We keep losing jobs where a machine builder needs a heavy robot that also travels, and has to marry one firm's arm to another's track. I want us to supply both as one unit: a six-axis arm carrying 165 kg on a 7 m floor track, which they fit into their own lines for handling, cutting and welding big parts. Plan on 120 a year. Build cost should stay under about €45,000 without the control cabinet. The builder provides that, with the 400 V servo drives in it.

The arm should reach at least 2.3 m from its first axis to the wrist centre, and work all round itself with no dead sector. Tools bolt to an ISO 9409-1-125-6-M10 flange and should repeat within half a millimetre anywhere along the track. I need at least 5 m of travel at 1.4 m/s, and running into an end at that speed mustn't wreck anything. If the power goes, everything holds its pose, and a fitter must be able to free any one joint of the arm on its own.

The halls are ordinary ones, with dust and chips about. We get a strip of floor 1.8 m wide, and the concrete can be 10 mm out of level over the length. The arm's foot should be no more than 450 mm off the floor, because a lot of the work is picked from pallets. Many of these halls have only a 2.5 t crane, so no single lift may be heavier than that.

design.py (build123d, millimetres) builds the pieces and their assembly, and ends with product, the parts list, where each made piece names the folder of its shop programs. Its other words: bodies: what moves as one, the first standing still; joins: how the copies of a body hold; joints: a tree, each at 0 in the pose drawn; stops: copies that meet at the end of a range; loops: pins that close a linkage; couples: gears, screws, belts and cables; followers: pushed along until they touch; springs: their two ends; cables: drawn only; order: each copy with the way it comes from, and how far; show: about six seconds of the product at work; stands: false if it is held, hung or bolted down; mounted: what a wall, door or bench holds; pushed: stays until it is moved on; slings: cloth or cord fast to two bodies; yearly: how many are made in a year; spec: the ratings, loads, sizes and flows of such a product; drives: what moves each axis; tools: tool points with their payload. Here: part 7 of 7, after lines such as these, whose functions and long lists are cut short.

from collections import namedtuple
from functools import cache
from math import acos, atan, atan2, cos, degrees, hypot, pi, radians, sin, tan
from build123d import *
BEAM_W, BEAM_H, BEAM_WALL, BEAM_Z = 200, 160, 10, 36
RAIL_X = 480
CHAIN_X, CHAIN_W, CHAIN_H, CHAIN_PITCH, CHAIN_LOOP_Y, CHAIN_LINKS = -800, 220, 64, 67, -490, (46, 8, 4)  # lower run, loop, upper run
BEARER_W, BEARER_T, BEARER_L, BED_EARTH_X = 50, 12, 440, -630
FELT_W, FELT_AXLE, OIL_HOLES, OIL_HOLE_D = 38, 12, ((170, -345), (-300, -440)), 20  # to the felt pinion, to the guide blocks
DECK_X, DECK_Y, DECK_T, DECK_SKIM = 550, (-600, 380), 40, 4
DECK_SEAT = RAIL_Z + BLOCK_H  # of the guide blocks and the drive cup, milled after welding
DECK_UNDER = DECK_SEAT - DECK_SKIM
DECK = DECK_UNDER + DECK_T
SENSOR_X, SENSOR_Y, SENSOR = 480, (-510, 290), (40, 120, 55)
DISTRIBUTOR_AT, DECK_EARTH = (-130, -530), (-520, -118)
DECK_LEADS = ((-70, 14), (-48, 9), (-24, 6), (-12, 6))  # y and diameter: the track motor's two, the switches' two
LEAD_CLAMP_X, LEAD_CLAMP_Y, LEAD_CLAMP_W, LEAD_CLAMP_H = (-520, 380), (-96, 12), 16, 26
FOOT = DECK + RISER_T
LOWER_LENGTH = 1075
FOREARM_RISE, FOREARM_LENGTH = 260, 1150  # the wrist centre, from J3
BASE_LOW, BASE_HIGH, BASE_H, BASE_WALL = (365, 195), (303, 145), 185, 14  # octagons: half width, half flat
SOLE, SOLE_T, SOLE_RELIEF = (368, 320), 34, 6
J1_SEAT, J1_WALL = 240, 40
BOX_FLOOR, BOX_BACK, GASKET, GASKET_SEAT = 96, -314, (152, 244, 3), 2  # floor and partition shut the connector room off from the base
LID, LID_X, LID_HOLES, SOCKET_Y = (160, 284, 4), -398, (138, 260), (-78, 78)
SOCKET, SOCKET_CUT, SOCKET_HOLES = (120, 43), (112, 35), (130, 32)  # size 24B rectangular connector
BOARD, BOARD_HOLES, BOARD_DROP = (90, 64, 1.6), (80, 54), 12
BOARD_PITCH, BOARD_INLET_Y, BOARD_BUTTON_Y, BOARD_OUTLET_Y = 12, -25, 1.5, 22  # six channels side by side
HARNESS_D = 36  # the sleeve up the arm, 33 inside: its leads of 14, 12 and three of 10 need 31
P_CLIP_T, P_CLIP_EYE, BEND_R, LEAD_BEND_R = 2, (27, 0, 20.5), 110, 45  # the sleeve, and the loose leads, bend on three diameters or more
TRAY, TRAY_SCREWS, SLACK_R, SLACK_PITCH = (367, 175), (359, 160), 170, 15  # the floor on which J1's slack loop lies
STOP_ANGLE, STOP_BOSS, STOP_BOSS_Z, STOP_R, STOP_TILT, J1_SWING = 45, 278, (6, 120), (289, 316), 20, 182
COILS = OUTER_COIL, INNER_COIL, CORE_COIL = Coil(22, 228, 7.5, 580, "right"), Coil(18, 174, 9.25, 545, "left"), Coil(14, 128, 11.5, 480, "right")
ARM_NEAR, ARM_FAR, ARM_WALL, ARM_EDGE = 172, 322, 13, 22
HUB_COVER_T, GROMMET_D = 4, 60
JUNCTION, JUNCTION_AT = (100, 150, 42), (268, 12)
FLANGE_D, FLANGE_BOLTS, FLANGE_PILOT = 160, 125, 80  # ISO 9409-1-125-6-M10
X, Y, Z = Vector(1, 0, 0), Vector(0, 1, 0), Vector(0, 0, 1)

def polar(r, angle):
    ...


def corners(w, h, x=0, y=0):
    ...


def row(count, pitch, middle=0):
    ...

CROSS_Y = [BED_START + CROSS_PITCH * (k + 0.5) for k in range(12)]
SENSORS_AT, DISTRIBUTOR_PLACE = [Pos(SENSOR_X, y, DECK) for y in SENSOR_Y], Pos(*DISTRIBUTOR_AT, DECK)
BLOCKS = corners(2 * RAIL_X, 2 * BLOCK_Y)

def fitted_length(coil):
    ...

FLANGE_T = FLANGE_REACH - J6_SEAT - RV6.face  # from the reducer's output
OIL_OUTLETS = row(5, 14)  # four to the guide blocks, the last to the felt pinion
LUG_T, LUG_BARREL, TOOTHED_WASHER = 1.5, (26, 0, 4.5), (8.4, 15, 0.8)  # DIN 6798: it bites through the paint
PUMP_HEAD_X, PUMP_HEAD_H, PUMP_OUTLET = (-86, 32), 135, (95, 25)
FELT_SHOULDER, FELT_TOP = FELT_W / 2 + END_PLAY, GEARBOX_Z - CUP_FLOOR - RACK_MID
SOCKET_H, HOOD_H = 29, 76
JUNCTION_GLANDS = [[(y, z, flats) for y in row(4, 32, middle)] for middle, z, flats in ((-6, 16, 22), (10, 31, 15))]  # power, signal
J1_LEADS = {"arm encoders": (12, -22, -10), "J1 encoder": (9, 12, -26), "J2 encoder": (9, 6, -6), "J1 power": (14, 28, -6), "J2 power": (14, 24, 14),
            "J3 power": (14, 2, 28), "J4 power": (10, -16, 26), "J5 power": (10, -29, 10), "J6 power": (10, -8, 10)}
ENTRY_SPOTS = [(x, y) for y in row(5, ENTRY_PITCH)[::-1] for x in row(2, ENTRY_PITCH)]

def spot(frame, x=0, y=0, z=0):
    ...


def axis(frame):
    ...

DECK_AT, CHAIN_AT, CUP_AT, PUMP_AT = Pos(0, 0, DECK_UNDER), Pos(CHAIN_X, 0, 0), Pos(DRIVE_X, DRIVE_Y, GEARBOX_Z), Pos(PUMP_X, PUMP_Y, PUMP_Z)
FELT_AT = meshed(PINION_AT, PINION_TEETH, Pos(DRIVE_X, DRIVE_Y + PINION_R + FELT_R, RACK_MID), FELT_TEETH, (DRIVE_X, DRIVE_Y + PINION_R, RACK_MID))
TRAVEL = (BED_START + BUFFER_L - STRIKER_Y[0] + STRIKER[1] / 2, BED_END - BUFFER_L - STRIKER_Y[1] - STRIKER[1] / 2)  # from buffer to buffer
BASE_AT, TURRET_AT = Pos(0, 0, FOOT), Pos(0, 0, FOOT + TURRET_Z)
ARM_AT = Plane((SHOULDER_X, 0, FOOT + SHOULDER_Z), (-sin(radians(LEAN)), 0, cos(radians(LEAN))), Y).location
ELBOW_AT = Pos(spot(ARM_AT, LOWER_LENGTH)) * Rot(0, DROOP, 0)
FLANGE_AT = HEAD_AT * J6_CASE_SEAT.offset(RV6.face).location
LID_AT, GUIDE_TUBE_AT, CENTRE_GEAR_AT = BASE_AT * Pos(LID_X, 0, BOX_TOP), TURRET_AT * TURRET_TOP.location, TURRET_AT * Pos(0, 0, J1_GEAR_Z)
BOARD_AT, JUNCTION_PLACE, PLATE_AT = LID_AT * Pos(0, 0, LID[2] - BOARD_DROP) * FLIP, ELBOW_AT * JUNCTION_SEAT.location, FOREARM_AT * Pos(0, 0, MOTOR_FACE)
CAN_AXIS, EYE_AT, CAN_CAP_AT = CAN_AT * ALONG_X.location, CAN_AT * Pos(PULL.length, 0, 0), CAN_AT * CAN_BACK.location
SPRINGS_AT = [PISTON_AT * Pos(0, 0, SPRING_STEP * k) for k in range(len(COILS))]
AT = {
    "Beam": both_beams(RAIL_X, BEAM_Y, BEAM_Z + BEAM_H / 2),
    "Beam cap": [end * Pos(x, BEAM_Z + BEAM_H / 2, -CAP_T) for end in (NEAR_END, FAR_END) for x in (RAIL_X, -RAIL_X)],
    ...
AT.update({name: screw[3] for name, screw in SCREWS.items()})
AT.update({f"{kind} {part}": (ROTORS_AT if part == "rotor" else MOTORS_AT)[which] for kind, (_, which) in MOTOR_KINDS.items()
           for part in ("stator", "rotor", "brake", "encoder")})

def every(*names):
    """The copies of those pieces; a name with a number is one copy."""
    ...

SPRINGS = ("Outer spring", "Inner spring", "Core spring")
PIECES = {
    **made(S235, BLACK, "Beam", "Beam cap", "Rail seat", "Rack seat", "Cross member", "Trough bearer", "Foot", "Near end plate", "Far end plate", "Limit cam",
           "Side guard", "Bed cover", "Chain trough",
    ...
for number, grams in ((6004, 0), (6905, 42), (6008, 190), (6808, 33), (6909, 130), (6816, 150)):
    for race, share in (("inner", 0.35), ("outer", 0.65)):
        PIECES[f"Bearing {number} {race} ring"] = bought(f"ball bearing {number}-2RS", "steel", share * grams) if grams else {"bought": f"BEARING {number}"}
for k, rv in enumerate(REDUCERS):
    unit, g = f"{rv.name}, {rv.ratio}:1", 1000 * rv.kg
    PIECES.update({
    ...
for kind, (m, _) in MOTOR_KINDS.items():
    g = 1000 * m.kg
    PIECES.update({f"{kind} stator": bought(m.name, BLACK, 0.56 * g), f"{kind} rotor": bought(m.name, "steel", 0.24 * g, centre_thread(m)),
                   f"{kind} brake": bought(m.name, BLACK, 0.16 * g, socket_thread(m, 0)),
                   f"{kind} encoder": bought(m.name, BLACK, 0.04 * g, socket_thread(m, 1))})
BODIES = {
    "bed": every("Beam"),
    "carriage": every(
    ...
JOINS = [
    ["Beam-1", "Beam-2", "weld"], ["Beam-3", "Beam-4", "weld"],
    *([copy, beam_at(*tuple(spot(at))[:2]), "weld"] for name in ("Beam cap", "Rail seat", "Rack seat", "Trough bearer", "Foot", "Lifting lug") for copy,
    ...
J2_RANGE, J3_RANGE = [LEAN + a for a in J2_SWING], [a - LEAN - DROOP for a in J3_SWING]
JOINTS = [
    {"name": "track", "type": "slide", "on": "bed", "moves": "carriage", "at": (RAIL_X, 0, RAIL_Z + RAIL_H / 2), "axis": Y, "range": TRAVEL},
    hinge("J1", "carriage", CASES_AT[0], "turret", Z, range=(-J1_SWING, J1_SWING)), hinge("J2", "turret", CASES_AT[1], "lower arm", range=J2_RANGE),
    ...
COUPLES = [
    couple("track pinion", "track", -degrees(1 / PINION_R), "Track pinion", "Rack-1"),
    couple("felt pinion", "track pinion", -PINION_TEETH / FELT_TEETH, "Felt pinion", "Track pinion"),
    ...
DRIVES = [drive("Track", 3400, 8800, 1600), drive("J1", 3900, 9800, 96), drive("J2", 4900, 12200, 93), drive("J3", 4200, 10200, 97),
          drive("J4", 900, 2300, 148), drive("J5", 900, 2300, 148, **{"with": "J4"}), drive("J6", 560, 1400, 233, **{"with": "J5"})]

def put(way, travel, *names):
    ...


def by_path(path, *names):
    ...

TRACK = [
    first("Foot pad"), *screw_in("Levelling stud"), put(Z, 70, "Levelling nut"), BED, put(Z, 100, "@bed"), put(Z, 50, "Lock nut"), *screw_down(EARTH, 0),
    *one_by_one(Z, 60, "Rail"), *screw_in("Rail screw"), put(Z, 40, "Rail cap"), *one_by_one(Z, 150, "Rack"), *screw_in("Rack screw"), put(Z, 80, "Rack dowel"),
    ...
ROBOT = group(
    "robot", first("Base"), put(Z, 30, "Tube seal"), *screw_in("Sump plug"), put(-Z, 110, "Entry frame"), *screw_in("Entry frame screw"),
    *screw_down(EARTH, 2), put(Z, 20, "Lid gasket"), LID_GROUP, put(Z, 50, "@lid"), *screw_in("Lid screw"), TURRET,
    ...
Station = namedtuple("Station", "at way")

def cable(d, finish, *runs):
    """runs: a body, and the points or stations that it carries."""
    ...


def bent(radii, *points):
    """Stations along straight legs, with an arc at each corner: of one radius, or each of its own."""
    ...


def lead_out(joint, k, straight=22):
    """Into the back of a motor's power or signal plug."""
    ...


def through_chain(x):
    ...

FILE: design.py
def through_j1(name):
    """From under its socket through the entry frame, in a slack loop round the tray, and up the guide tube: 1.5 m or more that take the twist."""
    k, (size, x, y) = list(J1_LEADS).index(name), J1_LEADS[name]
    (u, v), r, z, socket = ENTRY_SPOTS[k], SLACK_R + SLACK_PITCH * k, SOLE_RELIEF + size / 2, AT["Base socket"]["encoder" in name]
    loop = [(*polar(r / cos(radians(20)), a), z) for a in range(200, 440, 40)]
    path = on_link(BASE_AT, (LID_X + u, v, BOX_FLOOR + BASE_WALL), (LID_X + u, v, z), (-r, v, z), *loop, (*polar(r / cos(radians(25)), 85), z), (x, y, z + 30), (x, y, J1_SEAT))
    return (("carriage", spot(socket, 4 * k - 16, v / 4, -20), *bent([LEAD_BEND_R] * 3 + [r] * 5 + [LEAD_BEND_R] * 2, *path)),
            ("turret", Station(spot(GUIDE_TUBE_AT, x, y, -20), Z)))


def out_of_the_tube(name, *points):
    _, x, y = J1_LEADS[name]
    return bent(LEAD_BEND_R, *on_link(GUIDE_TUBE_AT, (x, y, 0), (x, y, 84)), *points)


def on_link(frame, *points):
    return [spot(frame, *p) for p in points]


def in_clip(k, along=0):
    return spot(AT["Harness clip"][k], P_CLIP_EYE[0], along, P_CLIP_EYE[2])


def under_the_base(k):
    """From the chain through the deck's two clamps."""
    y, z = DECK_LEADS[k][0], DECK + LEAD_CLAMP_H / 2
    return [(-690, y - 20, DECK + 70), *((x + way * 30, y, z) for x in LEAD_CLAMP_X for way in (-1, 0, 1))]


def into_lug(k):
    x, _, z = LUG_BARREL
    return on_link(AT["Earth lug"][k], (x + 40, 0, z + 2), (x, 0, z))


def from_gland(k, n):
    y, z, _ = JUNCTION_GLANDS[k][n]
    return Station(spot(JUNCTION_PLACE, -JUNCTION[0] / 2 - 14, y, z), -Plane(JUNCTION_PLACE).x_dir)


def into_plug(joint, k):
    before, back = lead_out(joint, k)
    return Station(back, (back - before).normalized())


def to_the_hood(size, x, y, gland):
    """A trunk cable, out of the chain and up to its connector."""
    start = Vector(through_chain(x)[-1][-1])
    return bent(3 * size + 2, start, (start.X, y, start.Z + 10), (-650, y, DECK + 115), (-590, y, gland.Z), gland)[1:]


def to_the_track_motor(k):
    *clamped, last, _ = under_the_base(k)
    x, (before, back) = 445 + 22 * k, lead_out("Track", k, 75)
    return *clamped, *bent(LEAD_BEND_R, last, (x, *last[1:]), (x, -270, DECK + 60 + 30 * k), (before.X + 20, -440, back.Z - 20), before, back)


def through_grommet(k, dx=0, dy=0):
    x, y = OIL_HOLES[k]
    return [(x + dx, y + dy, z) for z in (DECK + 8, DECK - DECK_T / 2, DECK_UNDER - 2)]


ORANGE, GREEN, PALE, DARK, GREEN_YELLOW = "#d2601e rubber", "#3c9a5a rubber", "#b8bcc0 plastic", "black rubber", "#9db82a plastic"
LEADS = ((14, ORANGE), (9, GREEN))
# The leads of J1 and J2 dip between drum and ledge, and go round the front of the turret in a sleeve
LOOP_X, LOOP_Y = 472, -325
SLEEVE = bent(BEND_R, in_clip(0, 8), Vector(LOOP_X, in_clip(0).Y, in_clip(0).Z), *on_link(TURRET_AT, (LOOP_X, LOOP_Y, 112), (215, LOOP_Y, 195), (112, -310, 335)))
LOOP, PALE_SLEEVE = SLEEVE[:-4], SLEEVE[-5:]
UNDER_THE_LEDGE = [*on_link(TURRET_AT, (130, 36, 156), (276, 30, 156)), in_clip(0, 42), in_clip(0, 8)]
# The sleeve up the arm enters each hub on its axis, and runs along the lower arm's hollow
HUB_BEND_Y, HOLLOW_Y, OVER_THE_CASE = 460, 235, FOREARM_RISE + JUNCTION_AT[1] + JUNCTION[1] / 2 + 26 + BEND_R
CLIP_WAY, GROMMET_Y = (in_clip(2, 1) - in_clip(2)).normalized(), ARM_FAR + 3 + HUB_COVER_T + 16
ELBOW_UP = axis(ELBOW_AT)
UP_THE_ARM = [
    ("turret", *bent(BEND_R, in_clip(1, -20), in_clip(1, HUB_BEND_Y - in_clip(1).Y), *on_link(ARM_AT, (0, 0, HUB_BEND_Y), (0, 0, GROMMET_Y)))[:-1]),
    ("lower arm", *bent(BEND_R, *on_link(ARM_AT, (0, 0, GROMMET_Y), (0, 0, HOLLOW_Y), (LOWER_LENGTH, 0, HOLLOW_Y), (LOWER_LENGTH, 0, GROMMET_Y)))),
    ("forearm", *bent(BEND_R, *on_link(ELBOW_AT, (0, GROMMET_Y, 0), (0, HUB_BEND_Y, 0)), in_clip(2, (HUB_BEND_Y - in_clip(2).Y) / CLIP_WAY.Y),
                      in_clip(2, (OVER_THE_CASE - (in_clip(2) - spot(ELBOW_AT)).dot(ELBOW_UP)) / CLIP_WAY.dot(ELBOW_UP)),
                      *on_link(JUNCTION_PLACE, *((0, JUNCTION[1] / 2 + 26 + y, JUNCTION[2] / 2) for y in (BEND_R, 0))))[1:]),
]
OVER_THE_MOTORS = [[(160, -150, 400), (175, -50, 450), (190, 25, 440)], [(140, -165, 400), (150, -60, 462), (130, 55, 470), (85, 100, 440)]]  # J4's two leads
OIL_SLEEVE = on_link(DISTRIBUTOR_PLACE, (-50, -54, 8), (-140, -54, 8), (-188, -20, 8), (-186, 40, 22), (-174, 78, 28))  # round the four lines to the guide blocks
HOOD_GLANDS = [spot(at, -SOCKET[0] / 2 - 30, 0, SOCKET_H + 46) for at in AT["Connector hood"]]

# Every lead is a flexible chain or torsion grade; the ties that hold the oil lines under the deck are not drawn
# Electrics. The controller stands in a cabinet of its own, with the seven drives, the safety relays and the stop button. The button makes the drives
# brake at full torque and close the brakes, and cuts their power only then (stop category 1).
#   400 V from drives 1 to 3, 47 A peak each: power trunk, chain, 70 A contacts of the near base socket, orange leads (4 cores + 2 for the brake), M40 plugs.
#   400 V from drives 4 to 6, 20 A peak each: the same way, through 40 A contacts, to M23 plugs.
#   400 V from drive 7, 35 A peak, and its brake: the track's orange lead, through the chain, to an M40 plug.
#   24 V, 1 A each, from the brake outputs of drives 1 to 6: power trunk, then the brake board, then the orange leads. Each channel has a diode,
#     a fuse and a 33 V suppressor, which lets its brake close in about 40 ms.
#   24 V, 6 A, from a key switch in the cabinet: power trunk, brake board, six buttons on the base's lid. Each opens one brake while it is held.
#     With the cabinet locked off, a battery box with a key switch of its own plugs into the near base socket instead, and feeds the same contacts.
#   5 V, 0.3 A each, and data for the seven absolute encoders, and the motors' thermal protectors: signal trunk, far base socket, green leads;
#     the track's green lead, through the chain.
#   24 V, 2 A, for the oil pump and the two limit switches, which go to the cabinet's safe inputs: control cable, through the chain.
#     A switch that is covered at over 250 mm/s stops the track.
#   Earth: 16 mm2 green-yellow leads to lugs on the bed, the deck and the base; each motor through the fourth core of its lead.
CABLES = [
    *(cable(d, DARK, *through_chain(x), ("carriage", *to_the_hood(d, x, y, gland))) for d, x, y, gland in zip((24, 18), (-25, -70), SOCKET_Y, HOOD_GLANDS)),
    *(cable(*LEADS[k], *through_chain(15 + 22 * k), ("carriage", *to_the_track_motor(k))) for k in (0, 1)),
    cable(8, DARK, *through_chain(75), ("carriage", (-660, -100, DECK + 70), (-560, -150, DECK + 90), (-500, -380, DECK + 150),
                                        *on_link(PUMP_AT, (-30, 90, 60), (-30, 52, 70)))),
    *(cable(6, DARK, *through_chain(60 - 8 * k), ("carriage", *under_the_base(k + 2), (505 - 25 * k, way * -90, DECK + 8),
                                                  *on_link(at, (-10, way * 130, 14), (0, way * (SENSOR[1] / 2 - 16), 30)))) for k,
      (at, way) in enumerate(zip(SENSORS_AT, (1, -1)))),
    *(cable(d, DARK, ("carriage", spot(AT["Base socket"][0], x, 0, -20), spot(LID_AT, x, -60, -42), *on_link(BOARD_AT, (x, y, 30), (x, y, BOARD[2]))))
      for d, x, y in ((7, 0, BOARD_INLET_Y), *((3, x, BOARD_OUTLET_Y) for x in row(6, BOARD_PITCH)))),
    *(cable(3, DARK, ("carriage", *on_link(at, (0, 0, -19), (0, 0, -34)), *on_link(BOARD_AT, (x, BOARD_BUTTON_Y, 22), (x, BOARD_BUTTON_Y, BOARD[2]))))
      for at, x in zip(AT["Release button"], row(6, BOARD_PITCH))),
    *(cable(*LEADS[k], *through_j1(name), ("turret", *out_of_the_tube(name, *UNDER_THE_LEDGE)[:-1], *inside,
                                           *bent(LEAD_BEND_R, inside[-1].at, inside[-1].at + inside[-1].way * ahead, *lead_out(name[:2], k, reach))[1:]))
      for name, k, inside, ahead, reach in (("J1 power", 0, SLEEVE[:-1], 168, 10), ("J1 encoder", 1, SLEEVE, 20, 56), ("J2 power", 0, LOOP, 60, 100), ("J2 encoder", 1, LOOP, 45, 70))),
    cable(34, PALE, ("turret", *PALE_SLEEVE)),
    cable(HARNESS_D, DARK, ("turret", *LOOP)),
    cable(HARNESS_D, DARK, *UP_THE_ARM),  # the sleeve, and the five leads that run in it to the junction box
    *(cable(size, GREEN if "encoder" in name else ORANGE, *through_j1(name), ("turret", *out_of_the_tube(name, in_clip(1, -60), in_clip(1, -20))[:-1]), *UP_THE_ARM)
      for name, (size, _, _) in J1_LEADS.items() if name[:2] not in ("J1", "J2")),
    cable(6, GREEN_YELLOW, ("bed", (BED_EARTH_X, CROSS_Y[5] + 200, BEAM_Z), *into_lug(0))),
    cable(6, GREEN_YELLOW, *through_chain(-55), ("carriage", (CHAIN_X - 25, -120, DECK + 90), (-680, DECK_EARTH[1], DECK + 30), *into_lug(1))),
    cable(6, GREEN_YELLOW, *through_chain(-44), ("carriage", (CHAIN_X - 14, -125, DECK + 105), (-600, -150, FOOT + 70),
                                                 (-515, -120, FOOT + 70), *into_lug(2))),
    *(cable((14 if joint == "J3" else 10, 7)[k], finish, ("forearm", from_gland(k, n), into_plug(joint, k)))
      for n, joint in enumerate(("J3", "J6", "J5")) for k, (_, finish) in enumerate(LEADS)),
    *(cable((10, 7)[k], finish, ("forearm", from_gland(k, 3), *on_link(ELBOW_AT, *OVER_THE_MOTORS[k]), into_plug("J4", k)))
      for k, (_, finish) in enumerate(LEADS)),
    # Oil: pump to distributor, and on to the felt pinion and the guide blocks
    cable(6, "copper", ("carriage", *on_link(PUMP_AT, (PUMP_OUTLET[0] + 28, PUMP_OUTLET[1], 28), (158, 22, 20), (170, 5, -70)),
                        *on_link(DISTRIBUTOR_PLACE, (-120, 0, 16), (-64, 0, 11)))),
    cable(12, PALE, ("carriage", *on_link(DISTRIBUTOR_PLACE, (OIL_OUTLETS[4], -24, 11), (46, -46, 9), (90, -54, 8), (230, -48, 8), (270, -10, 22), (276, 50, 62), (284, 140, 56)),
                     *through_grommet(0), (*OIL_HOLES[0], DECK_UNDER - 30), *on_link(Pos(spot(FELT_AT)), (-60, 30, 10), (-35, 15, -36), (0, 0, -FELT_SHOULDER - 6)))),
    cable(12, PALE, ("carriage", *OIL_SLEEVE)),
    *(cable(4, DARK, ("carriage", *on_link(DISTRIBUTOR_PLACE, (at, -24, 11), (at - 4, -40, 10)), *OIL_SLEEVE, *through_grommet(1, *hole),
                      (OIL_HOLES[1][0] + x / 30, OIL_HOLES[1][1] + 25, DECK_UNDER - 16), (0.3 * x - 150, -330, DECK_UNDER - 8),
                      (0.75 * x, y - 40, DECK_UNDER - 10), (x - 43 * x / RAIL_X, y - 62, DECK_SEAT - 14))) for at, hole,
      (x, y) in zip(OIL_OUTLETS, corners(4.4, 4.4), BLOCKS)),
]

product = {
    "name": "Six-axis arm on a floor track",
    "yearly": 120,
    "pieces": PIECES,
    "bodies": BODIES,
    "joins": JOINS,
    "joints": JOINTS,
    "stops": [{"joint": "track", "at": at, "between": [f"Striker-{k}", f"Buffer-{n}"]} for at, k, n in zip(TRAVEL, (1, 3), (1, 4))]
             + [{"joint": "J1", "at": way * J1_SWING, "between": ["Stop lever-1", "Turret-1"]} for way in (-1, 1)]
             + [{"joint": "stop lever", "at": way * STOP_TILT, "between": ["Stop lever-1", "Turret-1"]} for way in (-1, 1)]
             + [{"joint": joint, "at": at, "between": ["Lower arm-1", f"{joint} stop pad-{k}"]}
                for joint, ends, pads in (("J2", J2_RANGE, (1, 2)), ("J3", J3_RANGE, (2, 1))) for at, k in zip(ends, pads)],
    "followers": [{"joint": "stop lever", "between": ["Stop lever-1", "Base-1"], "pushed": True}],
    "loops": [{"between": ["balancer rod", "lower arm"], "at": spot(EYE_AT), "axis": Y}],
    "couples": COUPLES,
    "drives": DRIVES,
    "springs": [{"copy": copy, "from": ["balancer", spot(at, z=fitted_length(coil))], "to": ["balancer rod", spot(at)]}
                for copy, coil, at in zip(every(*SPRINGS), COILS, SPRINGS_AT)],
    "slings": [["Energy chain-1", "bed", "carriage"]],
    "cables": CABLES,
    "tools": [{"on": "Tool flange-1", "at": spot(FLANGE_AT, z=FLANGE_T), "payload_kg": 165}],
    "order": [*TRACK, ROBOT, put(Z, 50, "@robot"), *(by_path([Z * 120, X * (150 if spot(at).X > 0 else -150)], copy) for copy,
                                                     at in zip(every("Base screw"), AT["Base screw"]))],
    "show": [
        {"move": {"track": 500, "J1": -40, "J2": 82, "J3": -70, "J5": -12}, "seconds": 1.4},
        {"move": {"track": 2400, "J1": 15, "J2": 90, "J3": -74, "J5": -16, "J6": 180}, "seconds": 1.8, "steady": True},
        {"move": {"track": 2000, "J1": 60, "J2": 60, "J3": -85, "J4": 100, "J5": -25, "J6": -60}, "seconds": 1.4},
        {"move": {"track": 0, "J1": 0, "J2": 0, "J3": 0, "J4": 0, "J5": 0, "J6": 0}, "seconds": 1.8},
    ],
    "stands": False,
    "mounted": every("Foot pad"),
    "spec": {"grams": 3700000, "volts": 400, "mates": [["Tool flange-1", f"PCD {FLANGE_BOLTS}"]]},  # the mass is an estimate: arm 1,200 kg, carriage 500, bed 280 a metre
}
